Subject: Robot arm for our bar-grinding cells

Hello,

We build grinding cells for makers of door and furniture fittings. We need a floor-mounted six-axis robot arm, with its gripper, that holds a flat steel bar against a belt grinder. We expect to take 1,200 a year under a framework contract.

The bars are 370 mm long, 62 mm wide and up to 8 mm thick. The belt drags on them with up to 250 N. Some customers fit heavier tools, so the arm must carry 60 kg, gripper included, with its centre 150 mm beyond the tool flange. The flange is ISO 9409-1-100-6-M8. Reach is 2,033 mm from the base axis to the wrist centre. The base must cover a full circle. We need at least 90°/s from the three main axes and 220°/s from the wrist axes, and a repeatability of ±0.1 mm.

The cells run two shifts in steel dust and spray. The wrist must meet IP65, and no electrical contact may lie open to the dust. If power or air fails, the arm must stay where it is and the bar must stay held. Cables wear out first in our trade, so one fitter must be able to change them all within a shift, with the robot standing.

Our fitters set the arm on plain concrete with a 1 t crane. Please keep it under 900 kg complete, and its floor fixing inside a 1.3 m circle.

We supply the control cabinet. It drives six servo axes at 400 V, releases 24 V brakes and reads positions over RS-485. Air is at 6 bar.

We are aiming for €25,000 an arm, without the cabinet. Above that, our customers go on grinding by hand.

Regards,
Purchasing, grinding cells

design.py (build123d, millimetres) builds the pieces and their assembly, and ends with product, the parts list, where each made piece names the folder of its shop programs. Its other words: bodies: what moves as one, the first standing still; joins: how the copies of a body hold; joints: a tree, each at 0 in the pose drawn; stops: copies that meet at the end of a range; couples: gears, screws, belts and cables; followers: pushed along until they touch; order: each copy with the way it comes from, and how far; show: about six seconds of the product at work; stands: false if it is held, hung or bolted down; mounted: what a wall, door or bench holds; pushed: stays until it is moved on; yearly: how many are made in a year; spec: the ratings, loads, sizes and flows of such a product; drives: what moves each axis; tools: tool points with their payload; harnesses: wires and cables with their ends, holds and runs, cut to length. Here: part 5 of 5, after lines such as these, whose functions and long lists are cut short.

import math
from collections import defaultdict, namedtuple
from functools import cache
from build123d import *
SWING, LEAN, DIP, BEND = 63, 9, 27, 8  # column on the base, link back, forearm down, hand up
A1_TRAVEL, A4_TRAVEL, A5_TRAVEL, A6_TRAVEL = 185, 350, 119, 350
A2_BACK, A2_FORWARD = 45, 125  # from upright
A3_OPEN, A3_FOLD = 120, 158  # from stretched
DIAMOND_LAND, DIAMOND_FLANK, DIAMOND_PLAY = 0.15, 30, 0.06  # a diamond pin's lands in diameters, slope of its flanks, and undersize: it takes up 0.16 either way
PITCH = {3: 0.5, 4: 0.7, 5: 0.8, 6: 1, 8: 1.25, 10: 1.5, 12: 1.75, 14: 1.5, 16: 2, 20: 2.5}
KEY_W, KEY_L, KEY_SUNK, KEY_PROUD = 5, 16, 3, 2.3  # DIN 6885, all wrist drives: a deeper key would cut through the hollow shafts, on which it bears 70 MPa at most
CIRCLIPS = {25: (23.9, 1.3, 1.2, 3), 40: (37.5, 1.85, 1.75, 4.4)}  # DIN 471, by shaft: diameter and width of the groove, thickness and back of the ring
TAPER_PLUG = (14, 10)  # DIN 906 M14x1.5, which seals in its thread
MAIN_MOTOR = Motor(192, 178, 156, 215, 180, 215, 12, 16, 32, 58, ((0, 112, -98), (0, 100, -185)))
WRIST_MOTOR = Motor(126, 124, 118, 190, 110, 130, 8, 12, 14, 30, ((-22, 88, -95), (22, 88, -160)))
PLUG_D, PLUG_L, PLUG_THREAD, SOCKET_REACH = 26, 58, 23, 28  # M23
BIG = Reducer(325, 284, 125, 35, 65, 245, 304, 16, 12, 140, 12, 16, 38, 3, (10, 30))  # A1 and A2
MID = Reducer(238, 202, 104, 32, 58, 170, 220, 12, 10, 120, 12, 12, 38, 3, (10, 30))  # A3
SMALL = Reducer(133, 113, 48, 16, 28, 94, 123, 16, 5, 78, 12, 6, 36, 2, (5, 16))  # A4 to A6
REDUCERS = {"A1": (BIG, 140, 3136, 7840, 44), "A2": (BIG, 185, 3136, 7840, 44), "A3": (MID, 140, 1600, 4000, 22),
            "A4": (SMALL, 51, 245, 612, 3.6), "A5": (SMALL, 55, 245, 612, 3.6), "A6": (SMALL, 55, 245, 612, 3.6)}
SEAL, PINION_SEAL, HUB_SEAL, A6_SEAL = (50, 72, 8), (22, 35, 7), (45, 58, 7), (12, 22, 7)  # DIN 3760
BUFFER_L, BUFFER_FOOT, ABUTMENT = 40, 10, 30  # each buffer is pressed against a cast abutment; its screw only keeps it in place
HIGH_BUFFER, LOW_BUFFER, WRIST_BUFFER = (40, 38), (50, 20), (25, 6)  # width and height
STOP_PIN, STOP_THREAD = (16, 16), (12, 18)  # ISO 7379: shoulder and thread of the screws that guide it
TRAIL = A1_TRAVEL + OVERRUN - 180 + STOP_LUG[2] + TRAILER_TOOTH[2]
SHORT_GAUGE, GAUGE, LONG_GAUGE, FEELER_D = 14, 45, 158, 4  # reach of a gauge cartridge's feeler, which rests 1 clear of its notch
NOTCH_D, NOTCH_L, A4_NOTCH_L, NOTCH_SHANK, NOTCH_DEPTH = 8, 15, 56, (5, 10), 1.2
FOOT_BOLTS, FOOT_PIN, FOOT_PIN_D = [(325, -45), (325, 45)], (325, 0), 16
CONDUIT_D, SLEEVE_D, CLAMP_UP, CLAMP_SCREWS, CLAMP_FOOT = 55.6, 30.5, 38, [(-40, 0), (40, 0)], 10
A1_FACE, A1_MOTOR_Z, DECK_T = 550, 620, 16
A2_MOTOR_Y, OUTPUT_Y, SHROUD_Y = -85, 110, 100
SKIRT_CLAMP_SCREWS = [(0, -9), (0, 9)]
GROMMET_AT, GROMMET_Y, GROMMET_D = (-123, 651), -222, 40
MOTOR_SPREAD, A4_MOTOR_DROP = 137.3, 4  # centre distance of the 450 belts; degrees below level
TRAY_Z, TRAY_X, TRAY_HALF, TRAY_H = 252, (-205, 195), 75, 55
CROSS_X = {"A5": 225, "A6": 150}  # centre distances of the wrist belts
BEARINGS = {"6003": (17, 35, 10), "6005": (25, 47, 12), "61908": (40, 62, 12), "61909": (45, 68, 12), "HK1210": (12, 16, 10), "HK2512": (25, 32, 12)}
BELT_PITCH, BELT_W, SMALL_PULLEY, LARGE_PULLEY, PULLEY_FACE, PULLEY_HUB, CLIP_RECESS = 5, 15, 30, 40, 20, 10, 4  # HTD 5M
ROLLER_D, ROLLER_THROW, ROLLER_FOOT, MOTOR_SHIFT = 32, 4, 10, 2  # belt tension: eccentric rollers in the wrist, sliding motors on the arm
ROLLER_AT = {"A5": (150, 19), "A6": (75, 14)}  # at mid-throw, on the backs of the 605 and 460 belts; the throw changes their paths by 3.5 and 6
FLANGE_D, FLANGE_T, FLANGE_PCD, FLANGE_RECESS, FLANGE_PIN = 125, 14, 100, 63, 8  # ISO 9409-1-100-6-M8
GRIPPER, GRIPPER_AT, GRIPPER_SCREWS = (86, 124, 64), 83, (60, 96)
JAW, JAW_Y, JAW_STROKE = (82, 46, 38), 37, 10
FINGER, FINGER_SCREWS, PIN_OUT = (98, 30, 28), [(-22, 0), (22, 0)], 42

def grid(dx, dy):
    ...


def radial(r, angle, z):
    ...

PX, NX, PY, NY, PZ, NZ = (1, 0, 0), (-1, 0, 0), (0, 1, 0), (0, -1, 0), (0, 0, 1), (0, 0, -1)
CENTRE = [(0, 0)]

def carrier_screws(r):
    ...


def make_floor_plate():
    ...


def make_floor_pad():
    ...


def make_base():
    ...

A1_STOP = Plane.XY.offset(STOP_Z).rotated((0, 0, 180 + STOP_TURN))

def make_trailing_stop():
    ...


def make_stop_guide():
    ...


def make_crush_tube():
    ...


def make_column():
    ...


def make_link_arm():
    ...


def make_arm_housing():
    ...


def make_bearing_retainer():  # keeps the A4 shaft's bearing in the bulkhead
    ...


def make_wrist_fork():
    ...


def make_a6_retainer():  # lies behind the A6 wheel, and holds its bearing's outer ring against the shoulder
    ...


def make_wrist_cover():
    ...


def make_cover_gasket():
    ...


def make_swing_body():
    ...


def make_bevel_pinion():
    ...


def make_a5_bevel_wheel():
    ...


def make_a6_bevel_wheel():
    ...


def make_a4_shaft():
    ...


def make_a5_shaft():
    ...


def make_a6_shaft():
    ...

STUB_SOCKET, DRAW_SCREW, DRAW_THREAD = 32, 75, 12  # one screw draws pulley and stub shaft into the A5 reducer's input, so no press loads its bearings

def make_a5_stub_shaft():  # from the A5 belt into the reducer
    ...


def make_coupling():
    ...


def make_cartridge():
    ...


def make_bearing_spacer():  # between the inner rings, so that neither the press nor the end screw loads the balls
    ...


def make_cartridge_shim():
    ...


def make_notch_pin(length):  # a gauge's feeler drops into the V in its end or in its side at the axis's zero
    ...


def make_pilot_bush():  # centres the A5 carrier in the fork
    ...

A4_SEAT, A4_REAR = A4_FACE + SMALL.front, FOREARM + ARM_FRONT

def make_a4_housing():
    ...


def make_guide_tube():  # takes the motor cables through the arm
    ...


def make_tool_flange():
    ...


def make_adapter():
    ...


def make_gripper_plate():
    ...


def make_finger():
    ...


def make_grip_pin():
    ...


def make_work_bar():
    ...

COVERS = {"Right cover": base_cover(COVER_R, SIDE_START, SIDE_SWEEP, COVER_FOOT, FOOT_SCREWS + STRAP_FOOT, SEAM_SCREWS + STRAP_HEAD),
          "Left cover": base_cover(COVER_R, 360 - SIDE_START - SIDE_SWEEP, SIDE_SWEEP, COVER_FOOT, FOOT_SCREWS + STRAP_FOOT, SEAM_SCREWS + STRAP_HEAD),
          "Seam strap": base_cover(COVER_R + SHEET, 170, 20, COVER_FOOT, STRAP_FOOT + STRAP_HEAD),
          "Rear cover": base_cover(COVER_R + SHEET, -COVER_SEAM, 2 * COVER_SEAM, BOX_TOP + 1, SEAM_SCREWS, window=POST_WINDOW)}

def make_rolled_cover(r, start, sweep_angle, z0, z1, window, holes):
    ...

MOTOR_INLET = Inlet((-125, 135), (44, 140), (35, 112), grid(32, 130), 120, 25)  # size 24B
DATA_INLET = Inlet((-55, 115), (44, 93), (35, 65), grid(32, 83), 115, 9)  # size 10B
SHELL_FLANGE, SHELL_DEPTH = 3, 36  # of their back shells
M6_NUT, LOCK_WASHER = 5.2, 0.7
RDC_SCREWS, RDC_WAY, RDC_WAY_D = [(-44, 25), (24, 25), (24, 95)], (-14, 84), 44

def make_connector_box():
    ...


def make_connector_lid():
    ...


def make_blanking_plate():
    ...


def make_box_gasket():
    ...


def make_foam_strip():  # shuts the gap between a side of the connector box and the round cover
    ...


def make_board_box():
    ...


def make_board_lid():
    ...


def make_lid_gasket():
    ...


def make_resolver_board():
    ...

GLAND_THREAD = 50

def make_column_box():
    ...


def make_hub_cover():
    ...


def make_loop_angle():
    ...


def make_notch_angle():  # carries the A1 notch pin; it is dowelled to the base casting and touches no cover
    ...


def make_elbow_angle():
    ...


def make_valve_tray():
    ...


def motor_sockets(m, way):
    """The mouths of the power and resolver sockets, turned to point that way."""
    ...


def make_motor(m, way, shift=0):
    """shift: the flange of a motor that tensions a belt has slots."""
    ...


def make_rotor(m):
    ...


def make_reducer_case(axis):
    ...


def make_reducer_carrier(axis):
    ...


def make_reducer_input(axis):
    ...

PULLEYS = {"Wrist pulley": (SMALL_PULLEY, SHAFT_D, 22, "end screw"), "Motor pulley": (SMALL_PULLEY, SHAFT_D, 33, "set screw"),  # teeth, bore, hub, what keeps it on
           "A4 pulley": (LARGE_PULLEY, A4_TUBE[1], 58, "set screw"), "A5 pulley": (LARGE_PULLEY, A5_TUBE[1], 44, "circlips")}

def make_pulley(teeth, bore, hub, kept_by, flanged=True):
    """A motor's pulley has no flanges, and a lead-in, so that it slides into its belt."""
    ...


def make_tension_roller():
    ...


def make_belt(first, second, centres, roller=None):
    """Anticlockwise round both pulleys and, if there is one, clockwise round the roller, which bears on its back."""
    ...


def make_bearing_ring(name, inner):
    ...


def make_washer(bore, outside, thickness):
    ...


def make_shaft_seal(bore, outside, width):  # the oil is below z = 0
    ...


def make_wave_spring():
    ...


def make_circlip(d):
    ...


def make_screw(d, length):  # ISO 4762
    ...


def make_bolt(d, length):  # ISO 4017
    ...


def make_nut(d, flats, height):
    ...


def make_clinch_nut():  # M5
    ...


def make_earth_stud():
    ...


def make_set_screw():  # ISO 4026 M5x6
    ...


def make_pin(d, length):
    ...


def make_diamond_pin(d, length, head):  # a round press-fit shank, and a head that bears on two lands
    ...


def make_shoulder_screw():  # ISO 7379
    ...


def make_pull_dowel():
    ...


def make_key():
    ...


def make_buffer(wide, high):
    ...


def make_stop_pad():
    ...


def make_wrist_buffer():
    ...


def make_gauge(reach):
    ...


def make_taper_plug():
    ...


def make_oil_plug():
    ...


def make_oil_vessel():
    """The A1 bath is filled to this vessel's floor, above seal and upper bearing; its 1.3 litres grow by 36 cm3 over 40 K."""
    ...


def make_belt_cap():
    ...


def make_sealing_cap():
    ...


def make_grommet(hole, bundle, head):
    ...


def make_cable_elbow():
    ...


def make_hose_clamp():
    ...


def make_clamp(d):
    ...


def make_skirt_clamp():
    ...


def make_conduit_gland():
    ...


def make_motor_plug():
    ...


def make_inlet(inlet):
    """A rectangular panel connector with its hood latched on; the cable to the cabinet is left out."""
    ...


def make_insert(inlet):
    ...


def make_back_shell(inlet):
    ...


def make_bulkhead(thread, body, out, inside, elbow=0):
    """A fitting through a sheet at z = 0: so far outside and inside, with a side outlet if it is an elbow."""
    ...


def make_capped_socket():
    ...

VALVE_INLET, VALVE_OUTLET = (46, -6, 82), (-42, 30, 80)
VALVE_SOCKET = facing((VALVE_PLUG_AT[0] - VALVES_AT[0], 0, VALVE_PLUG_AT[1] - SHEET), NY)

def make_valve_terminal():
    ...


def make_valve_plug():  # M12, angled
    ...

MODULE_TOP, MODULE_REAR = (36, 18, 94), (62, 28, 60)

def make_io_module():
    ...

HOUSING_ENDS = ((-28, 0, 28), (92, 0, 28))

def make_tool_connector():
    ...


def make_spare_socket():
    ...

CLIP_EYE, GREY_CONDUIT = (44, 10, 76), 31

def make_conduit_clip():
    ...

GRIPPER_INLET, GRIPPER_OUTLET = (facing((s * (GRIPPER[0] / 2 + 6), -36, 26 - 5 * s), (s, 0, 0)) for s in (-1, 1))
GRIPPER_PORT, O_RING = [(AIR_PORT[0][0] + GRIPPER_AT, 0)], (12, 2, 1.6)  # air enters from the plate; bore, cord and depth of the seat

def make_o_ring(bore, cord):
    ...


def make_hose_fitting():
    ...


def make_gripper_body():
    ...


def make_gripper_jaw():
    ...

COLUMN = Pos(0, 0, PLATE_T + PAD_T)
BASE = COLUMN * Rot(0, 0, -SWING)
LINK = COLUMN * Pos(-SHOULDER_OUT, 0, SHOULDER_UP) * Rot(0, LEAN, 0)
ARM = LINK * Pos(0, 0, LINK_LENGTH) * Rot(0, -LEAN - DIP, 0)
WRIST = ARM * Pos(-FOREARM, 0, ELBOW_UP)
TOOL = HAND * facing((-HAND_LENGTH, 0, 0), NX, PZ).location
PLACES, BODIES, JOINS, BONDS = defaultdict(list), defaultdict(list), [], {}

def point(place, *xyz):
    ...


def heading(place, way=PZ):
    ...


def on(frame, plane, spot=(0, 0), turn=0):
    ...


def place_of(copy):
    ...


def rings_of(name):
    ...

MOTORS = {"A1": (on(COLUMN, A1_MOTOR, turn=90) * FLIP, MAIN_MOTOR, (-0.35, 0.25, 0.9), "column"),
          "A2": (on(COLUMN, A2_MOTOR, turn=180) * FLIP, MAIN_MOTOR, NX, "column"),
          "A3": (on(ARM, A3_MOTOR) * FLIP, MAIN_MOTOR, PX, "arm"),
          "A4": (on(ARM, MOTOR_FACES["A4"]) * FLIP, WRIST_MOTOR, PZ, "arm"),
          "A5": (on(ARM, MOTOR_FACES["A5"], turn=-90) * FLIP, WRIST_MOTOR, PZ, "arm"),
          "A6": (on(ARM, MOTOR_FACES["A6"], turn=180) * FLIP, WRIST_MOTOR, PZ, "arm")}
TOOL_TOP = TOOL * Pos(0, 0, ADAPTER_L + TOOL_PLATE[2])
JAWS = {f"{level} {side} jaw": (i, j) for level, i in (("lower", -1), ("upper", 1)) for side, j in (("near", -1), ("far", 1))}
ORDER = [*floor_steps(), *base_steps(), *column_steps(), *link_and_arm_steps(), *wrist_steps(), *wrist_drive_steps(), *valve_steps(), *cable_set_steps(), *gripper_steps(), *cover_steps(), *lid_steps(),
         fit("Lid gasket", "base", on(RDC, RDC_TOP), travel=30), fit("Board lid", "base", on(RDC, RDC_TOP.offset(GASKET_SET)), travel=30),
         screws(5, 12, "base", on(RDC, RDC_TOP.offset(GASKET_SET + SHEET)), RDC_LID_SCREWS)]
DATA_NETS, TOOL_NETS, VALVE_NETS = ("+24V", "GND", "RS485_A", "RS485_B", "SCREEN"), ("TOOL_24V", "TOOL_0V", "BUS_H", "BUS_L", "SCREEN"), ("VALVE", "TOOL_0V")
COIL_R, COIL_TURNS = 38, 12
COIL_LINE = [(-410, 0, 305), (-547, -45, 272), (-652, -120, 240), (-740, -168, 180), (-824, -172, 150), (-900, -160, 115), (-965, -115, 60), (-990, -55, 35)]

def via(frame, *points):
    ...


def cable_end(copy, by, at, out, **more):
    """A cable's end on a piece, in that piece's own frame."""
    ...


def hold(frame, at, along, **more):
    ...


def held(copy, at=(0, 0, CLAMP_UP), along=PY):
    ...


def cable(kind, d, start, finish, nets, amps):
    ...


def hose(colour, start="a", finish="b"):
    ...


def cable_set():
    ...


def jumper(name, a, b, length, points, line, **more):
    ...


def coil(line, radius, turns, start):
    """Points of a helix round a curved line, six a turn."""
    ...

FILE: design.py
HARNESSES = [
    cable_set(),
    {**jumper("Data lead", {"board": "Resolver board-1", "ref": "J7"}, cable_end("Data connector-1", "heavy-duty", (0, 0, SHELL_DEPTH), PZ, drawn="Data back shell-1", amps=10, keyed="housing size"), 490,
              via(BASE, (297, 205, 188), (297, 170, 188), (285, 60, 205), (250, -10, 190), (245, -50, 145)), cable("5x0.25 screened cable", 5.6, "a", "b", DATA_NETS, 0.5)), "after": "Data back shell-1"},
    {"name": "Bus lead", "ends": {"a": cable_end("Tool connector-1", "mould", HOUSING_ENDS[1], PX), "b": cable_end("IO module-1", "mould", MODULE_REAR, PX)}, "holds": {"clip": held("Conduit clip-1", CLIP_EYE, PX)},
     "runs": [{"via": ["a", 470, *via(ARM, (330, -104, 268), (400, -35, 280), (330, 42, 315)), "clip"], "cover": "grey conduit 23"}, ["clip", 86, "b"]], "cables": [cable("5x0.5 screened cable", 6.2, "a", "b", TOOL_NETS, 1)]},
    jumper("Valve lead", cable_end("Valve terminal-1", "M12 5", (0, 24, 18), PY, drawn="Valve plug-1"), cable_end("IO module-1", "mould", MODULE_TOP, PZ), 360,
           via(ARM, (-62, -85, 390), (10, -45, 428), (90, 0, 405)), cable("2x0.75 cable", 7.5, "a", "b", VALVE_NETS, 0.3)),
    jumper("Supply hose", cable_end("Air elbow-1", "fitting", (0, 24, 16), PY), cable_end("Valve terminal-1", "fitting", VALVE_INLET, PZ), 305, via(ARM, (-158, -88, 385), (-100, -58, 420), (-40, -30, 390)), hose("black")),
    {"name": "Outlet hose", "ends": {"a": cable_end("Valve terminal-1", "fitting", VALVE_OUTLET, PZ), "b": cable_end("Air coupling-3", "fitting", (0, 0, -18), NZ)},
     "holds": {"tape": hold(ARM, (-80, -9, TRAY_Z + 72.5), NX, by="tape", on="Valve terminal-1")}, "cables": [hose("blue")],
     "runs": [["a", 225, *via(ARM, (-105, 12, 385), (-65, 8, 395), (-40, 0, 355)), "tape", 380, *via(ARM, (-150, -4, 352), (-145, -12, 405), (-100, -24, 410), (-85, -32, 365), (-125, -24, 335)), "b"]]},
    jumper("Coiled hose", cable_end("Air coupling-3", "fitting", (0, 0, 58), PZ), cable_end("Hose fitting-1", "fitting", (0, 0, 22), PZ), 3530, coil(COIL_LINE, COIL_R, COIL_TURNS, 90), hose("blue")),
    jumper("Gripper hose", *[cable_end(f"Gripper body-{k + 1}", "fitting", port.origin, port.z_dir) for k, port in enumerate((GRIPPER_OUTLET, GRIPPER_INLET))], 70, [], hose("blue"))]


# ================================================================ pieces
ORANGE, BLACK = "#e8601c paint", "#1c1c1e paint"
IRON, CAST_ALLOY, ALLOY, STEEL, SHEET_STEEL = "ductile iron", "aluminium A356", "aluminium 6061-T6", "steel C45", "steel DC01"
GEAR_STEEL, TOUGH_STEEL, MILD_STEEL = "case-hardening steel 16MnCr5", "alloy steel 42CrMo4", "mild steel S235"
MADE = {"Floor plate": (MILD_STEEL, "#3c3a3c paint"), "Floor pad": (MILD_STEEL, "#3c3a3c paint"), "Base": (IRON, ORANGE), "Column": (IRON, ORANGE), "Link arm": (IRON, ORANGE),
        **dict.fromkeys((*COVERS, "Connector box", "Connector lid", "Blanking plate", "Board lid", "Column box", "Valve tray"), (SHEET_STEEL, BLACK)),
        **dict.fromkeys(("Loop angle", "Elbow angle", "Notch angle"), (MILD_STEEL, BLACK)), "Hub cover": (SHEET_STEEL, ORANGE),
        **dict.fromkeys(("Trailing stop", "Stop guide", "Notch pin", "A4 notch pin"), (STEEL, "zinc steel")), "Crush tube": (MILD_STEEL, "zinc steel"),
        **dict.fromkeys(("Bearing retainer", "A6 retainer", "Cartridge shim"), (SHEET_STEEL, "steel")),
        "Board box": (CAST_ALLOY, BLACK), "Resolver board": ("FR4", "green plastic"),
        **dict.fromkeys(("Arm housing", "Wrist fork", "Wrist cover", "Swing body"), (CAST_ALLOY, ORANGE)), "A4 housing": (ALLOY, ORANGE),
        **dict.fromkeys(("Cover gasket", "Lid gasket", "Box gasket"), ("rubber NBR", "black rubber")),
        **dict.fromkeys(("Bevel pinion", "A5 bevel wheel", "A6 bevel wheel"), (GEAR_STEEL, "steel")),
        **dict.fromkeys(("A4 shaft", "A5 shaft", "A6 shaft", "A5 stub shaft", "Coupling", "Cartridge", "Bearing spacer", "Pilot bush"), (STEEL, "steel")),
        "Tool flange": (TOUGH_STEEL, "blackened steel"), "Grip pin": (TOUGH_STEEL, "zinc steel"),
        **dict.fromkeys(("Guide tube", "Adapter", "Gripper plate", "Finger"), (ALLOY, "aluminium"))}


def thread(d, plane, z0, z1, spots=CENTRE, male=False, pitch=None):
    return [{"male": male, "d": d, "pitch": pitch or PITCH[d], "from": point(plane.location, *s, z0), "to": point(plane.location, *s, z1)} for s in spots]


def bought(name, material, finish, grams, threads=()):
    return {"bought": name, "material": material, "finish": finish, "grams": grams, **({"threads": list(threads)} if threads else {})}


MAIN_SERVO = "AC servo motor 4.3 kW, 20.5 N m rated at 2000 rpm, 3200 rpm top, 55 N m peak, 11 A, with 24 V holding brake and resolver"
WRIST_SERVO = "AC servo motor 1 kW, 4.6 N m rated at 2000 rpm, 3000 rpm top, 14 N m peak, 3.5 A, with 24 V holding brake and resolver"
PARALLEL_GRIPPER = "pneumatic parallel gripper, spring closed, air cylinder opens at 6 bar, jaws linked by rack and pinion, 13 mm a jaw, 1200 N, port in the foot and two self-sealing side ports"
REDUCER_SCREWS = ("M5x22", "M5x25", "M6x16", "M6x20", "M6x60", "M10x45", "M12x50", "M16x55", "M16x60")  # these and all other screws go in with thread locker
XY = Plane.XY


def pieces():
    out = {name: {"folder": name.lower().replace(" ", "_"), "material": material, "finish": finish} for name, (material, finish) in MADE.items()}
    out |= {name: {"bought": "ISO4762 " + name.split()[1] + " 12.9" * name.endswith(REDUCER_SCREWS)} for name in PLACES if name.startswith("Screw")}
    out |= {name: {"bought": f"{standard} {name.split()[1]}"} for kind, standard in (("O-ring ", "ORING"), ("Dowel ", "ISO2338")) for name in PLACES if name.startswith(kind)}
    out |= {name: {"bought": standard} for name, standard in {
        "Bolt M20x55": "ISO4017 M20x55", "Bolt M16x20": "ISO4017 M16x20", "Nut M16": "ISO4032 M16", "Nut M6": "ISO4032 M6", "Washer M16": "ISO7089 M16", "Washer M20": "ISO7089 M20",
        "Nut M4": "ISO4032 M4", "O-ring": "ORING 12x2", "Set screw": "ISO4026 M5x6", "Locating pin": "ISO2338 16x40", "Flange pin": "ISO2338 8x16"}.items()}
    for axis, (_, m, way, _) in MOTORS.items():
        sockets = [t for mouth in motor_sockets(m, way) for t in thread(PLUG_THREAD, mouth, 0, 10, male=True, pitch=1)]
        out[f"{axis} motor"] = bought(MAIN_SERVO if m is MAIN_MOTOR else WRIST_SERVO, "aluminium", BLACK, 15500 if m is MAIN_MOTOR else 5500, sockets)
    out |= {"Main rotor": bought(MAIN_SERVO, "steel", "steel", 6000), "Wrist rotor": bought(WRIST_SERVO, "steel", "steel", 1800)}
    for axis, (r, ratio, rated, peak, kg) in REDUCERS.items():
        name = f"cycloidal reducer {r.od} for {axis}, {ratio} to 1, {rated} N m rated, {peak} N m peak, {'sealed and greased' if r is SMALL else 'oil bath, with output lip seal'}, angular-contact main bearings"
        threads = thread(r.out_screw, XY, 0, -2 * r.out_screw, carrier_screws(r)) * (axis != "A4") + thread(TAPER_PLUG[0], XY, -6, -18) * (axis in ("A2", "A3"))
        out[f"{axis} reducer case"] = bought(name, "alloy steel", "blackened steel", 400 * kg)
        out[f"{axis} reducer carrier"] = bought(name, "alloy steel", "steel", 560 * kg, threads)
        out[f"{axis} reducer input"] = bought(name, "alloy steel", "bright steel", 40 * kg, thread(5, XY, -STUB_SOCKET, -STUB_SOCKET - DRAW_THREAD) * (axis == "A5"))
    for name, (bore, outside, width) in BEARINGS.items():
        kind = f"drawn cup needle bearing {name}, greased" if name.startswith("HK") else f"ball bearing {name}-2RS C3"
        for part, share in zip(rings_of(name), (0.7, 0.3)):
            out[f"Bearing {name} {part}"] = bought(f"{kind}, {bore} x {outside} x {width}", "bearing steel", "steel", round(share * 0.0045 * (outside ** 2 - bore ** 2) * width))
    for name, (bore, outside, width) in (("Shaft seal", SEAL), ("Pinion seal", PINION_SEAL), ("Hub seal", HUB_SEAL), ("A6 shaft seal", A6_SEAL)):
        out[name] = bought(f"rotary shaft seal {bore} x {outside} x {width}, type A, FKM", "rubber FKM", "brown rubber", round(0.0013 * (outside ** 2 - bore ** 2) * width))
    for d, (floor, width, thickness, _) in CIRCLIPS.items():
        out[f"Circlip {d}"] = bought(f"shaft circlip DIN 471 {d} x {thickness}, groove {floor} x {width}", "spring steel", "blackened steel", d * d // 260) | {"flexible": True}
    for name, (wide, high) in (("Stop buffer", HIGH_BUFFER), ("Low buffer", LOW_BUFFER)):
        out[name] = bought(f"block buffer {BUFFER_L} x {wide} x {high}, 95 Shore A, with a steel bush", "polyurethane", "black rubber", BUFFER_L * wide * high // 800)
    for name, (teeth, bore, hub, kept_by) in PULLEYS.items():
        out[name] = bought(f"timing pulley HTD 5M, {teeth} teeth, 15 mm belt, bore {bore}, hub {hub}, keyway", "aluminium 6061", "aluminium", 3.2 * teeth,
                           thread(5, radial(0, 0, PULLEY_HUB / 2), bore / 2 + KEY_PROUD, hub / 2) * (kept_by == "set screw"))
    for name, length in (("Motor belt", 450), ("A5 wrist belt", 605), ("A6 wrist belt", 460)):
        out[name] = bought(f"timing belt round-tooth 5 mm, 15 wide, endless, {length} long, {length // BELT_PITCH} teeth", "rubber", "black rubber", length / 20) | {"flexible": True}
    for name, what, finish, grams, d, inside in (("Air coupling", "self-sealing bulkhead air coupling M16, 8 mm hose", "nickel", 90, 16, 18), ("Air elbow", "bulkhead push-in elbow M16, 8 mm hose", "brass", 50, 16, 18),
                                                 ("Signal inlet", "angled panel feed-through, M23 outside and M12 inside, 5 poles, screened, IP67", "nickel", 160, 20, 14),
                                                 ("Conduit gland", "conduit fitting M50, nominal width 42", "light grey plastic", 70, GLAND_THREAD, 9)):
        out[name] = bought(what, "PA6" if "plastic" in finish else "brass", finish, grams, thread(d, XY, 0, -inside, male=True, pitch=1.5))
        out[f"Lock nut M{d}"] = bought(f"hex lock nut M{d}x1.5", "brass", "nickel", d * d // 80 + 1, thread(d, XY, 0, 4, pitch=1.5))
    for name, poles in (("Power", 6), ("Resolver", 12)):
        out[f"{name} plug"] = bought(f"circular plug M23, {poles} poles", "brass", "nickel", 110, thread(PLUG_THREAD, XY, 0, 10, pitch=1))
    for name, what, gland, grams in (("Motor", "46 poles, 16 A, 500 V, size 24B", "EMC elbow gland M40", 900), ("Data", "10 poles, 10 A, size 10B", "EMC gland M25", 400)):
        out[f"{name} connector"] = bought(f"heavy-duty connector housing with hood and {gland}, for {what}", "aluminium", "#a9abb0 paint", grams)
        out[f"{name} insert"] = bought(f"heavy-duty connector crimp insert, {what}", "PC V0", "grey plastic", grams / 5)
        out[f"{name} back shell"] = bought(f"heavy-duty connector EMC back shell with gasket, cable seal and screen clamps, IP65, for {what}", "aluminium", "aluminium", grams / 4)
    return out | {
        "Work bar": bought("the work: blank of a pull handle", MILD_STEEL, "#55575c paint", 1420) | {"prop": True},
        "Anchor": bought("resin anchor rod M16", "steel", "zinc steel", 80, thread(16, XY, 0, 48, male=True)),
        "Key": bought("parallel key DIN6885 A 5 x 5 x 16, steel C45", STEEL, "steel", 3),
        "Clinch nut": bought("self-clinching nut M5 for 2 mm sheet", "steel", "zinc steel", 1, thread(5, XY, -1.4, 2.7)),
        "Earth stud": bought("earth stud M6", "brass", "nickel", 10, thread(6, XY, 0, -18, male=True)),
        "Lock washer": bought("toothed lock washer 6.4 x 11", "steel", "zinc steel", 0.35),
        "Lid washer": bought("toothed lock washer 5.3 x 10", "steel", "zinc steel", 0.3),  # earths the connector lid
        "Tension roller": bought("eccentric belt tension roller 32 x 17 on sealed ball bearings", "steel", "steel", 105),
        "Capped socket": bought("flanged panel socket with protective cap", "PA6", "#e0b010 plastic", 30),
        "Foam strip": bought("self-adhesive sealing strip 15 x 6", "EPDM foam", "black rubber", 3),
        "Hose clamp": bought("worm-drive hose clip 32 to 50, 9 wide", "stainless steel", "stainless steel", 20),
        "End washer": bought("large washer 5.3 x 20 x 1.5", "steel", "zinc steel", 3),
        "Sealing cap": bought("bore sealing cap 68 x 8", "rubber NBR", "black rubber", 16),
        "Wave spring": bought("wave spring washer for a 35 bearing, 0.4 strip, 3.8 free, 90 N at 2", "spring steel", "blackened steel", 1) | {"flexible": True},
        "Shoulder screw": bought("shoulder screw ISO 7379 16 x 16, M12, with locking patch", "steel", "blackened steel", 76, thread(STOP_THREAD[0], XY, 0, -STOP_THREAD[1], male=True)),
        "Pull dowel": bought("diamond locating pin 5 x 24, hardened, shank s6 with M3 pulling thread, head 4.94", "steel", "steel", 3, thread(3, XY, 0, 6)),
        **{f"Diamond pin {d}x{length}": bought(f"diamond locating pin {d} x {length}, hardened, shank s6, head {d - DIAMOND_PLAY:g}", "steel", "steel", grams) for (d, length), grams in ((SMALL.dowel, 2), (BIG.dowel, 15))},
        "Stop pad": bought("plug-in buffer 40 x 15, 95 Shore A, with a steel washer cast in", "polyurethane", "black rubber", 45),
        "Oil vessel": bought("oil expansion vessel 65 cm3 with filter breather, M16 with seal", "aluminium", BLACK, 70, thread(16, XY, 0, -12, male=True)),
        "Skirt clamp": bought("hinged metal conduit clamp with side foot and flared mouths, nominal width 42", "aluminium", BLACK, 160, thread(6, XY, 0, 9, SKIRT_CLAMP_SCREWS)),
        "Belt cap": bought("hole plug 50", "LDPE", "black plastic", 12),
        "Wrist buffer": bought("stop buffer 25 x 6, polyurethane on a steel plate, stud M6", "steel", "black rubber", 14, thread(6, XY, 0, -10, male=True)),
        **{name: bought(f"gauge cartridge M12 with cap, feeler {reach} long", "stainless steel", "stainless steel", 45 + reach // 10, thread(12, XY, 0, -10, male=True))
           for name, reach in (("Short gauge cartridge", SHORT_GAUGE), ("Gauge cartridge", GAUGE), ("Long gauge cartridge", LONG_GAUGE))},
        "Taper plug": bought("magnetic taper screw plug DIN 906 M14x1.5", "steel", "zinc steel", 10, thread(TAPER_PLUG[0], XY, 0, -TAPER_PLUG[1], male=True)),
        "Hose fitting": bought("swivel push-in fitting M10, 8 mm hose", "brass", "nickel", 22, thread(10, XY, 0, -8, male=True)),
        "Oil plug": bought("screw plug M16 with seal", "steel", "zinc steel", 25, thread(16, XY, 0, -12, male=True)),
        "Column grommet": bought("split cable grommet for a 40 hole", "rubber EPDM", "black rubber", 18),
        "Board grommet": bought("split cable grommet for a 44 hole, seven cables", "rubber EPDM", "black rubber", 14),
        "Arm grommet": bought("split elbow cable grommet for a 38 bore", "rubber EPDM", "black rubber", 90),
        "Conduit clamp": bought("hinged conduit clamp, nominal width 42", "PA6", "black plastic", 70),
        "Cable clamp": bought("hinged cable clamp with rubber liner, 30 mm", "PA6", "black plastic", 55),
        "Conduit clip": bought("hinged conduit clip on a post, nominal width 23", "PA6", "grey plastic", 35),
        "Spare socket": bought("heavy-duty surface housing with cover, gland and elbow", "aluminium", "#a9abb0 paint", 380),
        "Tool connector": bought("heavy-duty coupling connector, 8 poles, with M12 inlet", "aluminium", "#b4b8be paint", 350),
        "Valve terminal": bought("valve terminal, one normally closed 3/2 solenoid valve 24 V 1.5 W, with silencer", "aluminium", "#77797a paint", 900, thread(12, VALVE_SOCKET, 42, 54, pitch=1)),
        "Valve plug": bought("angled plug M12, 5 poles", "brass", "brass", 30, thread(12, XY, -3, -14, male=True, pitch=1)),
        "IO module": bought("field I/O module 24 V, IP67", "aluminium", "#c8cacc paint", 600),
        "Gripper body": bought(PARALLEL_GRIPPER, "aluminium", "#74756c paint", 1900, thread(8, XY, 0, 18, grid(*GRIPPER_SCREWS))),
        "Gripper jaw": bought(PARALLEL_GRIPPER, "steel", "#85867a paint", 450, thread(8, XY, JAW[2], JAW[2] - 18, FINGER_SCREWS))}


def hinge(name, carrier, body, place, way=PZ, span=None):
    return {"name": name, "type": "hinge", "on": carrier, "moves": body, "at": point(place), "axis": heading(place, way), **({"range": span} if span else {})}


def copies(piece, shape):
    return [place * shape for place in PLACES[piece]]


ELBOW = 90 + LEAN + DIP
# The controller keeps all ranges; A1, A2, A3 and A5 meet their buffers just past them
JOINTS = [
    hinge("A1", "base", "column", COLUMN * Pos(0, 0, A1_FACE - BIG.front), PZ, [-A1_TRAVEL - SWING, A1_TRAVEL - SWING]),
    hinge("A2", "column", "link", LINK * Pos(0, OUTPUT_Y - BIG.front, 0), PY, [-A2_FORWARD - LEAN, A2_BACK - LEAN]),
    hinge("A3", "link", "arm", ARM * Pos(0, OUTPUT_Y - MID.front, 0), NY, [-A3_OPEN - ELBOW, A3_FOLD - ELBOW]),
    hinge("A4", "arm", "wrist", WRIST * Pos(A4_SEAT, 0, 0), PX, [-A4_TRAVEL, A4_TRAVEL]),
    hinge("A5", "wrist", "hand", WRIST, PY, [-A5_TRAVEL - BEND, A5_TRAVEL - BEND]),
    hinge("A6", "hand", "flange", TOOL * Pos(0, 0, -FLANGE_T - SMALL.front), PZ, [-A6_TRAVEL, A6_TRAVEL]),
    hinge("trailing stop", "column", "trailing stop", on(COLUMN, A1_STOP), PZ, [-TRAIL, TRAIL]),
    *[hinge(f"{axis} rotor", body, f"{axis} rotor", place) for axis, (place, _, _, body) in MOTORS.items() if axis != "A6"],
    hinge("A4 shaft", "arm", "A4 shaft", place_of("Bearing 61908 inner ring-2")),
    hinge("A5 shaft", "wrist", "A5 shaft", place_of("Bearing 61908 inner ring-1")),
    hinge("A6 rotor", "wrist", "A6 rotor", place_of("Bearing 6005 inner ring-1")),
    hinge("A5 input", "wrist", "A5 input", place_of("A5 reducer input-1") * Pos(0, 0, -SMALL.front)),
    *[hinge(body, carrier, body, place_of(f"Bearing 6003 inner ring-{2 * k + 1}")) for k, (body, carrier) in enumerate((("A6 input", "hand"), ("A5 pinion", "wrist"), ("A6 pinion", "wrist"), ("A6 trunnion", "hand")))],
    *[{"name": body, "type": "slide", "on": "flange", "moves": body, "at": point(TOOL_TOP, i * GRIPPER_AT, j * JAW_Y, GRIPPER[2] - 10), "axis": heading(TOOL, (0, j, 0)), "range": [0, JAW_STROKE]} for body, (i, j) in JAWS.items()]]
COUPLES = [
    *[{"follows": body, "drive": axis, "ratio": sense * REDUCERS[axis][1], "between": [f"{axis} reducer input-1", f"{axis} reducer {'case' if axis == 'A5' else 'carrier'}-1"], "unit": True}
      for axis, body, sense in (("A1", "A1 rotor", -1), ("A2", "A2 rotor", 1), ("A3", "A3 rotor", 1), ("A4", "A4 shaft", 1), ("A5", "A5 input", -1), ("A6", "A6 input", 1))],
    {"follows": "A4 rotor", "drive": "A4 shaft", "between": ["Motor pulley-1", "A4 pulley-1"], "belt": "Motor belt-1"},
    {"follows": "A5 pinion", "drive": "A5 input", "between": ["Wrist pulley-2", "Wrist pulley-1"], "belt": "A5 wrist belt-1"},
    {"follows": "A5 shaft", "drive": "A5 pinion", "ratio": -1, "between": ["A5 bevel wheel-1", "Bevel pinion-2"]},
    {"follows": "A5 rotor", "drive": "A5 shaft", "between": ["Motor pulley-2", "A5 pulley-1"], "belt": "Motor belt-2"},
    {"follows": "A6 trunnion", "drive": "A6 input", "ratio": -1, "between": ["Bevel pinion-4", "Bevel pinion-1"]},
    {"follows": "A6 pinion", "drive": "A6 trunnion", "between": ["Wrist pulley-4", "Wrist pulley-3"], "belt": "A6 wrist belt-1"},
    {"follows": "A6 rotor", "drive": "A6 pinion", "ratio": -1, "between": ["A6 bevel wheel-1", "Bevel pinion-3"]},
    *[{"follows": f"{level} far jaw", "drive": f"{level} near jaw", "ratio": 1, "between": [f"Gripper jaw-{2 * k + 2}", f"Gripper jaw-{2 * k + 1}"], "unit": True} for k, level in enumerate(("lower", "upper"))]]
# The motor's rated or peak torque x ratio x 0.85 for the reducer and 0.97 for each belt or bevel stage, or the reducer's own rating where that is less.
# The rated torque holds up to 2000 rpm at the motor, about two thirds of the top speed that is given, and the rated power above that.
DRIVES = [
    *[{"joint": axis, "by": [f"{axis} motor-1", rotor], "rated": rated, "peak": peak, "speed": speed, "brake": True, **({"with": other} if other else {})} for axis, rotor, rated, peak, speed, other in (
        ("A1", "Main rotor-1", 2430, 6500, 128, None), ("A2", "Main rotor-2", 3130, 7800, 102, None), ("A3", "Main rotor-3", 1600, 4000, 128, None),
        ("A4", "Wrist rotor-1", 245, 610, 260, None), ("A5", "Wrist rotor-2", 245, 610, 245, "A4"), ("A6", "Wrist rotor-3", 190, 590, 322, "A4"))],
    *[{"joint": f"{level} near jaw", "by": [f"Gripper body-{k + 1}", f"Gripper jaw-{2 * k + 1}"], "rated": 1200, "peak": 1200, "speed": 80} for k, level in enumerate(("lower", "upper"))]]

if __name__ == "__main__":
    assembly = Compound(children=[
        *copies("Floor plate", make_floor_plate()),  # Floor plate
        *copies("Floor pad", make_floor_pad()),  # Floor pad
        *copies("Base", make_base()),  # Base
        *copies("Connector box", make_connector_box()),  # Connector box
        *copies("Board box", make_board_box()),  # Board box
        *copies("Resolver board", make_resolver_board()),  # Resolver board
        *copies("Column", make_column()),  # Column
        *copies("Loop angle", make_loop_angle()),  # Loop angle
        *copies("Column box", make_column_box()),  # Column box
        *copies("Link arm", make_link_arm()),  # Link arm
        *copies("Arm housing", make_arm_housing()),  # Arm housing
        *copies("Guide tube", make_guide_tube()),  # Guide tube
        *copies("Hub cover", make_hub_cover()),  # Hub cover
        *copies("Elbow angle", make_elbow_angle()),  # Elbow angle
        *copies("Swing body", make_swing_body()),  # Swing body
        *copies("Cartridge", make_cartridge()),  # Cartridge
        *copies("Bevel pinion", make_bevel_pinion()),  # Bevel pinion
        *copies("Wrist fork", make_wrist_fork()),  # Wrist fork
        *copies("A5 bevel wheel", make_a5_bevel_wheel()),  # A5 bevel wheel
        *copies("A4 housing", make_a4_housing()),  # A4 housing
        *copies("A6 shaft", make_a6_shaft()),  # A6 shaft
        *copies("A6 bevel wheel", make_a6_bevel_wheel()),  # A6 bevel wheel
        *copies("Pilot bush", make_pilot_bush()),  # Pilot bush
        *copies("A5 stub shaft", make_a5_stub_shaft()),  # A5 stub shaft
        *copies("Cover gasket", make_cover_gasket()),  # Cover gasket
        *copies("Wrist cover", make_wrist_cover()),  # Wrist cover
        *copies("Tool flange", make_tool_flange()),  # Tool flange
        *copies("A4 shaft", make_a4_shaft()),  # A4 shaft
        *copies("A5 shaft", make_a5_shaft()),  # A5 shaft
        *copies("Coupling", make_coupling()),  # Coupling
        *copies("Valve tray", make_valve_tray()),  # Valve tray
        *copies("Adapter", make_adapter()),  # Adapter
        *copies("Gripper plate", make_gripper_plate()),  # Gripper plate
        *copies("Finger", make_finger()),  # Finger
        *copies("Grip pin", make_grip_pin()),  # Grip pin
        *copies("Right cover", make_rolled_cover(*COVERS["Right cover"])),  # Right cover
        *copies("Left cover", make_rolled_cover(*COVERS["Left cover"])),  # Left cover
        *copies("Seam strap", make_rolled_cover(*COVERS["Seam strap"])),  # Seam strap
        *copies("Rear cover", make_rolled_cover(*COVERS["Rear cover"])),  # Rear cover
        *copies("Connector lid", make_connector_lid()),  # Connector lid
        *copies("Lid gasket", make_lid_gasket()),  # Lid gasket
        *copies("Board lid", make_board_lid()),  # Board lid
        *copies("Box gasket", make_box_gasket()),  # Box gasket
        *copies("Blanking plate", make_blanking_plate()),  # Blanking plate
        *copies("Crush tube", make_crush_tube()),  # Crush tube
        *copies("A6 retainer", make_a6_retainer()),  # A6 retainer
        *copies("Trailing stop", make_trailing_stop()),  # Trailing stop
        *copies("Stop guide", make_stop_guide()),  # Stop guide
        *copies("Notch angle", make_notch_angle()),  # Notch angle
        *copies("Bearing spacer", make_bearing_spacer()),  # Bearing spacer
        *copies("Bearing retainer", make_bearing_retainer()),  # Bearing retainer
        *copies("Cartridge shim", make_cartridge_shim()),  # Cartridge shim
        *copies("Notch pin", make_notch_pin(NOTCH_L)),  # Notch pin
        *copies("A4 notch pin", make_notch_pin(A4_NOTCH_L)),  # A4 notch pin
        *copies("Anchor", make_pin(16, 48)),  # Anchor
        *copies("Washer M16", make_washer(17, 30, 3)),  # Washer M16
        *copies("Nut M16", make_nut(16, 24, 14.8)),  # Nut M16
        *copies("Locating pin", make_pin(FOOT_PIN_D, 40)),  # Locating pin
        *copies("Washer M20", make_washer(21, 37, 3)),  # Washer M20
        *copies("Bolt M20x55", make_bolt(20, 55)),  # Bolt M20x55
        *copies("A1 reducer case", make_reducer_case("A1")),  # A1 reducer case
        *copies("A1 reducer carrier", make_reducer_carrier("A1")),  # A1 reducer carrier
        *copies("A1 reducer input", make_reducer_input("A1")),  # A1 reducer input
        *copies("Conduit clamp", make_clamp(CONDUIT_D)),  # Conduit clamp
        *copies("Clinch nut", make_clinch_nut()),  # Clinch nut
        *copies("Lock washer", make_washer(6.4, 11, LOCK_WASHER)),  # Lock washer
        *copies("Board grommet", make_grommet(RDC_WAY_D, 32, 47)),  # Board grommet
        *copies("Motor connector", make_inlet(MOTOR_INLET)),  # Motor connector
        *copies("Nut M4", make_nut(4, 7, 3.2)),  # Nut M4
        *copies("Motor insert", make_insert(MOTOR_INLET)),  # Motor insert
        *copies("Data connector", make_inlet(DATA_INLET)),  # Data connector
        *copies("Data insert", make_insert(DATA_INLET)),  # Data insert
        *copies("Signal inlet", make_bulkhead(20, 36, 70, 14, elbow=70)),  # Signal inlet
        *copies("Lock nut M20", make_nut(20, 24, 4)),  # Lock nut M20
        *copies("Air coupling", make_bulkhead(16, 24, 58, 18)),  # Air coupling
        *copies("Lock nut M16", make_nut(16, 19, 4)),  # Lock nut M16
        *copies("Earth stud", make_earth_stud()),  # Earth stud
        *copies("Nut M6", make_nut(6, 10, M6_NUT)),  # Nut M6
        *copies("Shaft seal", make_shaft_seal(*SEAL)),  # Shaft seal
        *copies("Pinion seal", make_shaft_seal(*PINION_SEAL)),  # Pinion seal
        *copies("Hub seal", make_shaft_seal(*HUB_SEAL)),  # Hub seal
        *copies("A6 shaft seal", make_shaft_seal(*A6_SEAL)),  # A6 shaft seal
        *copies("A1 motor", make_motor(*MOTORS["A1"][1:3])),  # A1 motor
        *copies("Main rotor", make_rotor(MAIN_MOTOR)),  # Main rotor
        *copies("A2 reducer case", make_reducer_case("A2")),  # A2 reducer case
        *copies("A2 reducer carrier", make_reducer_carrier("A2")),  # A2 reducer carrier
        *copies("A2 reducer input", make_reducer_input("A2")),  # A2 reducer input
        *copies("A2 motor", make_motor(*MOTORS["A2"][1:3])),  # A2 motor
        *copies("Stop buffer", make_buffer(*HIGH_BUFFER)),  # Stop buffer
        *copies("Low buffer", make_buffer(*LOW_BUFFER)),  # Low buffer
        *copies("Wrist buffer", make_wrist_buffer()),  # Wrist buffer
        *copies("Bolt M16x20", make_bolt(16, 20)),  # Bolt M16x20
        *copies("Column grommet", make_grommet(GROMMET_D, 19, 50)),  # Column grommet
        *copies("Gauge cartridge", make_gauge(GAUGE)),  # Gauge cartridge
        *copies("Short gauge cartridge", make_gauge(SHORT_GAUGE)),  # Short gauge cartridge
        *copies("Long gauge cartridge", make_gauge(LONG_GAUGE)),  # Long gauge cartridge
        *copies("Taper plug", make_taper_plug()),  # Taper plug
        *copies("Oil plug", make_oil_plug()),  # Oil plug
        *copies("Conduit gland", make_conduit_gland()),  # Conduit gland
        *copies("Lock nut M50", make_nut(GLAND_THREAD, 57, 4)),  # Lock nut M50
        *copies("Spare socket", make_spare_socket()),  # Spare socket
        *copies("A3 reducer case", make_reducer_case("A3")),  # A3 reducer case
        *copies("A3 reducer carrier", make_reducer_carrier("A3")),  # A3 reducer carrier
        *copies("A3 reducer input", make_reducer_input("A3")),  # A3 reducer input
        *copies("A3 motor", make_motor(*MOTORS["A3"][1:3])),  # A3 motor
        *copies("Cable clamp", make_clamp(SLEEVE_D)),  # Cable clamp
        *copies("Bearing 61909 outer ring", make_bearing_ring("61909", inner=False)),  # Bearing 61909 outer ring
        *copies("Bearing 61909 inner ring", make_bearing_ring("61909", inner=True)),  # Bearing 61909 inner ring
        *copies("Bearing 6003 outer ring", make_bearing_ring("6003", inner=False)),  # Bearing 6003 outer ring
        *copies("Bearing 6003 inner ring", make_bearing_ring("6003", inner=True)),  # Bearing 6003 inner ring
        *copies("Key", make_key()),  # Key
        *copies("A6 reducer case", make_reducer_case("A6")),  # A6 reducer case
        *copies("A6 reducer carrier", make_reducer_carrier("A6")),  # A6 reducer carrier
        *copies("A6 reducer input", make_reducer_input("A6")),  # A6 reducer input
        *copies("A5 reducer case", make_reducer_case("A5")),  # A5 reducer case
        *copies("A5 reducer carrier", make_reducer_carrier("A5")),  # A5 reducer carrier
        *copies("A5 reducer input", make_reducer_input("A5")),  # A5 reducer input
        *copies("A4 reducer case", make_reducer_case("A4")),  # A4 reducer case
        *copies("A4 reducer carrier", make_reducer_carrier("A4")),  # A4 reducer carrier
        *copies("A4 reducer input", make_reducer_input("A4")),  # A4 reducer input
        *copies("End washer", make_washer(5.3, 20, 1.5)),  # End washer
        *copies("Bearing HK1210 cup", make_bearing_ring("HK1210", inner=False)),  # Bearing HK1210 cup
        *copies("Bearing HK1210 needles", make_bearing_ring("HK1210", inner=True)),  # Bearing HK1210 needles
        *copies("Bearing HK2512 cup", make_bearing_ring("HK2512", inner=False)),  # Bearing HK2512 cup
        *copies("Bearing HK2512 needles", make_bearing_ring("HK2512", inner=True)),  # Bearing HK2512 needles
        *copies("Circlip 25", make_circlip(25)),  # Circlip 25
        *copies("Circlip 40", make_circlip(40)),  # Circlip 40
        *copies("Bearing 6005 outer ring", make_bearing_ring("6005", inner=False)),  # Bearing 6005 outer ring
        *copies("Bearing 6005 inner ring", make_bearing_ring("6005", inner=True)),  # Bearing 6005 inner ring
        *copies("Sealing cap", make_sealing_cap()),  # Sealing cap
        *copies("Wrist pulley", make_pulley(*PULLEYS["Wrist pulley"])),  # Wrist pulley
        *copies("A5 wrist belt", make_belt(SMALL_PULLEY, SMALL_PULLEY, CROSS_X["A5"], ROLLER_AT["A5"])),  # A5 wrist belt
        *copies("Tension roller", make_tension_roller()),  # Tension roller
        *copies("A6 wrist belt", make_belt(SMALL_PULLEY, SMALL_PULLEY, CROSS_X["A6"], ROLLER_AT["A6"])),  # A6 wrist belt
        *copies("Bearing 61908 outer ring", make_bearing_ring("61908", inner=False)),  # Bearing 61908 outer ring
        *copies("Bearing 61908 inner ring", make_bearing_ring("61908", inner=True)),  # Bearing 61908 inner ring
        *copies("A4 pulley", make_pulley(*PULLEYS["A4 pulley"])),  # A4 pulley
        *copies("Set screw", make_set_screw()),  # Set screw
        *copies("Motor belt", make_belt(LARGE_PULLEY, SMALL_PULLEY, MOTOR_SPREAD)),  # Motor belt
        *copies("A5 pulley", make_pulley(*PULLEYS["A5 pulley"])),  # A5 pulley
        *copies("A4 motor", make_motor(*MOTORS["A4"][1:3], MOTOR_SHIFT)),  # A4 motor
        *copies("Wrist rotor", make_rotor(WRIST_MOTOR)),  # Wrist rotor
        *copies("Motor pulley", make_pulley(*PULLEYS["Motor pulley"], flanged=False)),  # Motor pulley

        *copies("A5 motor", make_motor(*MOTORS["A5"][1:3], MOTOR_SHIFT)),  # A5 motor
        *copies("A6 motor", make_motor(*MOTORS["A6"][1:3])),  # A6 motor
        *copies("Belt cap", make_belt_cap()),  # Belt cap
        *copies("Arm grommet", make_cable_elbow()),  # Arm grommet
        *copies("Hose clamp", make_hose_clamp()),  # Hose clamp
        *copies("Foam strip", make_foam_strip()),  # Foam strip
        *copies("Power plug", make_motor_plug()),  # Power plug
        *copies("Resolver plug", make_motor_plug()),  # Resolver plug
        *copies("Air elbow", make_bulkhead(16, 20, 26, 18, elbow=24)),  # Air elbow
        *copies("Capped socket", make_capped_socket()),  # Capped socket
        *copies("Valve terminal", make_valve_terminal()),  # Valve terminal
        *copies("IO module", make_io_module()),  # IO module
        *copies("Valve plug", make_valve_plug()),  # Valve plug
        *copies("Tool connector", make_tool_connector()),  # Tool connector
        *copies("Conduit clip", make_conduit_clip()),  # Conduit clip
        *copies("Flange pin", make_pin(FLANGE_PIN, 16)),  # Flange pin
        *copies("O-ring", make_o_ring(*O_RING[:2])),  # O-ring
        *copies("O-ring 42x2", make_o_ring(42, 2)),  # O-ring 42x2
        *copies("O-ring 80x3", make_o_ring(80, 3)),  # O-ring 80x3
        *copies("O-ring 110x2", make_o_ring(110, 2)),  # O-ring 110x2
        *copies("O-ring 197x3", make_o_ring(197, 3)),  # O-ring 197x3
        *copies("O-ring 279x3", make_o_ring(279, 3)),  # O-ring 279x3
        *copies("Dowel 5x16", make_pin(*SMALL.dowel)),  # Dowel 5x16
        *copies("Dowel 10x30", make_pin(*BIG.dowel)),  # Dowel 10x30
        *copies("Diamond pin 5x16", make_diamond_pin(*SMALL.dowel, SMALL.dowel[1] / 2)),  # Diamond pin 5x16
        *copies("Diamond pin 10x30", make_diamond_pin(*BIG.dowel, BIG.dowel[1] / 2)),  # Diamond pin 10x30
        *copies("Shoulder screw", make_shoulder_screw()),  # Shoulder screw
        *copies("Pull dowel", make_pull_dowel()),  # Pull dowel
        *copies("Stop pad", make_stop_pad()),  # Stop pad
        *copies("Oil vessel", make_oil_vessel()),  # Oil vessel
        *copies("Skirt clamp", make_skirt_clamp()),  # Skirt clamp
        *copies("Wave spring", make_wave_spring()),  # Wave spring
        *copies("Motor back shell", make_back_shell(MOTOR_INLET)),  # Motor back shell
        *copies("Data back shell", make_back_shell(DATA_INLET)),  # Data back shell
        *copies("Gripper body", make_gripper_body()),  # Gripper body
        *copies("Gripper jaw", make_gripper_jaw()),  # Gripper jaw
        *copies("Hose fitting", make_hose_fitting()),  # Hose fitting
        *copies("Work bar", make_work_bar()),  # Work bar
        *copies("Lid washer", make_washer(5.3, 10, LOCK_WASHER)),  # Lid washer
        *copies("Screw M4x8", make_screw(4, 8)),  # Screw M4x8
        *copies("Screw M4x12", make_screw(4, 12)),  # Screw M4x12
        *copies("Screw M4x16", make_screw(4, 16)),  # Screw M4x16
        *copies("Screw M5x8", make_screw(5, 8)),  # Screw M5x8
        *copies("Screw M5x10", make_screw(5, 10)),  # Screw M5x10
        *copies("Screw M5x12", make_screw(5, 12)),  # Screw M5x12
        *copies("Screw M5x20", make_screw(5, 20)),  # Screw M5x20
        *copies("Screw M5x22", make_screw(5, 22)),  # Screw M5x22
        *copies("Screw M5x25", make_screw(5, 25)),  # Screw M5x25
        *copies("Screw M5x75", make_screw(5, DRAW_SCREW)),  # Screw M5x75
        *copies("Screw M6x12", make_screw(6, 12)),  # Screw M6x12
        *copies("Screw M6x16", make_screw(6, 16)),  # Screw M6x16
        *copies("Screw M6x20", make_screw(6, 20)),  # Screw M6x20
        *copies("Screw M6x50", make_screw(6, 50)),  # Screw M6x50
        *copies("Screw M6x60", make_screw(6, 60)),  # Screw M6x60
        *copies("Screw M8x16", make_screw(8, 16)),  # Screw M8x16
        *copies("Screw M8x20", make_screw(8, 20)),  # Screw M8x20
        *copies("Screw M8x25", make_screw(8, 25)),  # Screw M8x25
        *copies("Screw M8x30", make_screw(8, 30)),  # Screw M8x30
        *copies("Screw M8x35", make_screw(8, 35)),  # Screw M8x35
        *copies("Screw M8x40", make_screw(8, 40)),  # Screw M8x40
        *copies("Screw M10x45", make_screw(10, 45)),  # Screw M10x45
        *copies("Screw M12x35", make_screw(12, 35)),  # Screw M12x35
        *copies("Screw M12x50", make_screw(12, 50)),  # Screw M12x50
        *copies("Screw M16x55", make_screw(16, 55)),  # Screw M16x55
        *copies("Screw M16x60", make_screw(16, 60)),  # Screw M16x60
    ])

product = {
    "name": "Six-axis grinding robot",
    "yearly": 1200,
    "pieces": pieces(),
    "bodies": dict(BODIES),
    "joins": JOINS,
    "joints": JOINTS,
    "stops": [{"joint": "trailing stop", "at": side * TRAIL, "between": ["Trailing stop-1", f"Stop pad-{k + 1}"]} for k, side in enumerate((-1, 1))],
    "followers": [{"joint": "trailing stop", "between": ["Trailing stop-1", "Base-1"], "pushed": True}],
    "couples": COUPLES,
    "drives": DRIVES,
    "tools": [{"on": "Tool flange-1", "at": point(TOOL, 0, 0, 150), "payload_kg": 60}],
    "harnesses": HARNESSES,
    "order": ORDER,
    "stands": False,
    "mounted": [f"{piece}-{k + 1}" for piece in ("Floor plate", "Anchor") for k in range(len(PLACES[piece]))],
    "show": [{"move": {"A2": -6, "A3": -12, "A5": -8}, "seconds": 1},
             {"move": {"A1": -70, "A2": 12, "A3": -35, "A4": 90, "A5": 60, "A6": 180}, "seconds": 1.6},
             {"move": {"A1": -95, "A2": -35, "A3": -45, "A4": 0, "A5": -70, "A6": -180}, "seconds": 1.8},
             {"move": {"A1": 0, "A2": 0, "A3": 0, "A5": 0, "A6": 0}, "seconds": 1.8}],
    "spec": {"grams": 790000, "volts": 400, "watts": 15000,
             "flows": [{"of": "air", "bar": 6, "in": point(place_of("Hose fitting-1"), 0, 0, 20), "out": point(place_of("Gripper body-1"), *GRIPPER_PORT[0], 8), "bore": 4}],
             "mates": [["Tool flange-1", "PCD 100"]]},
}
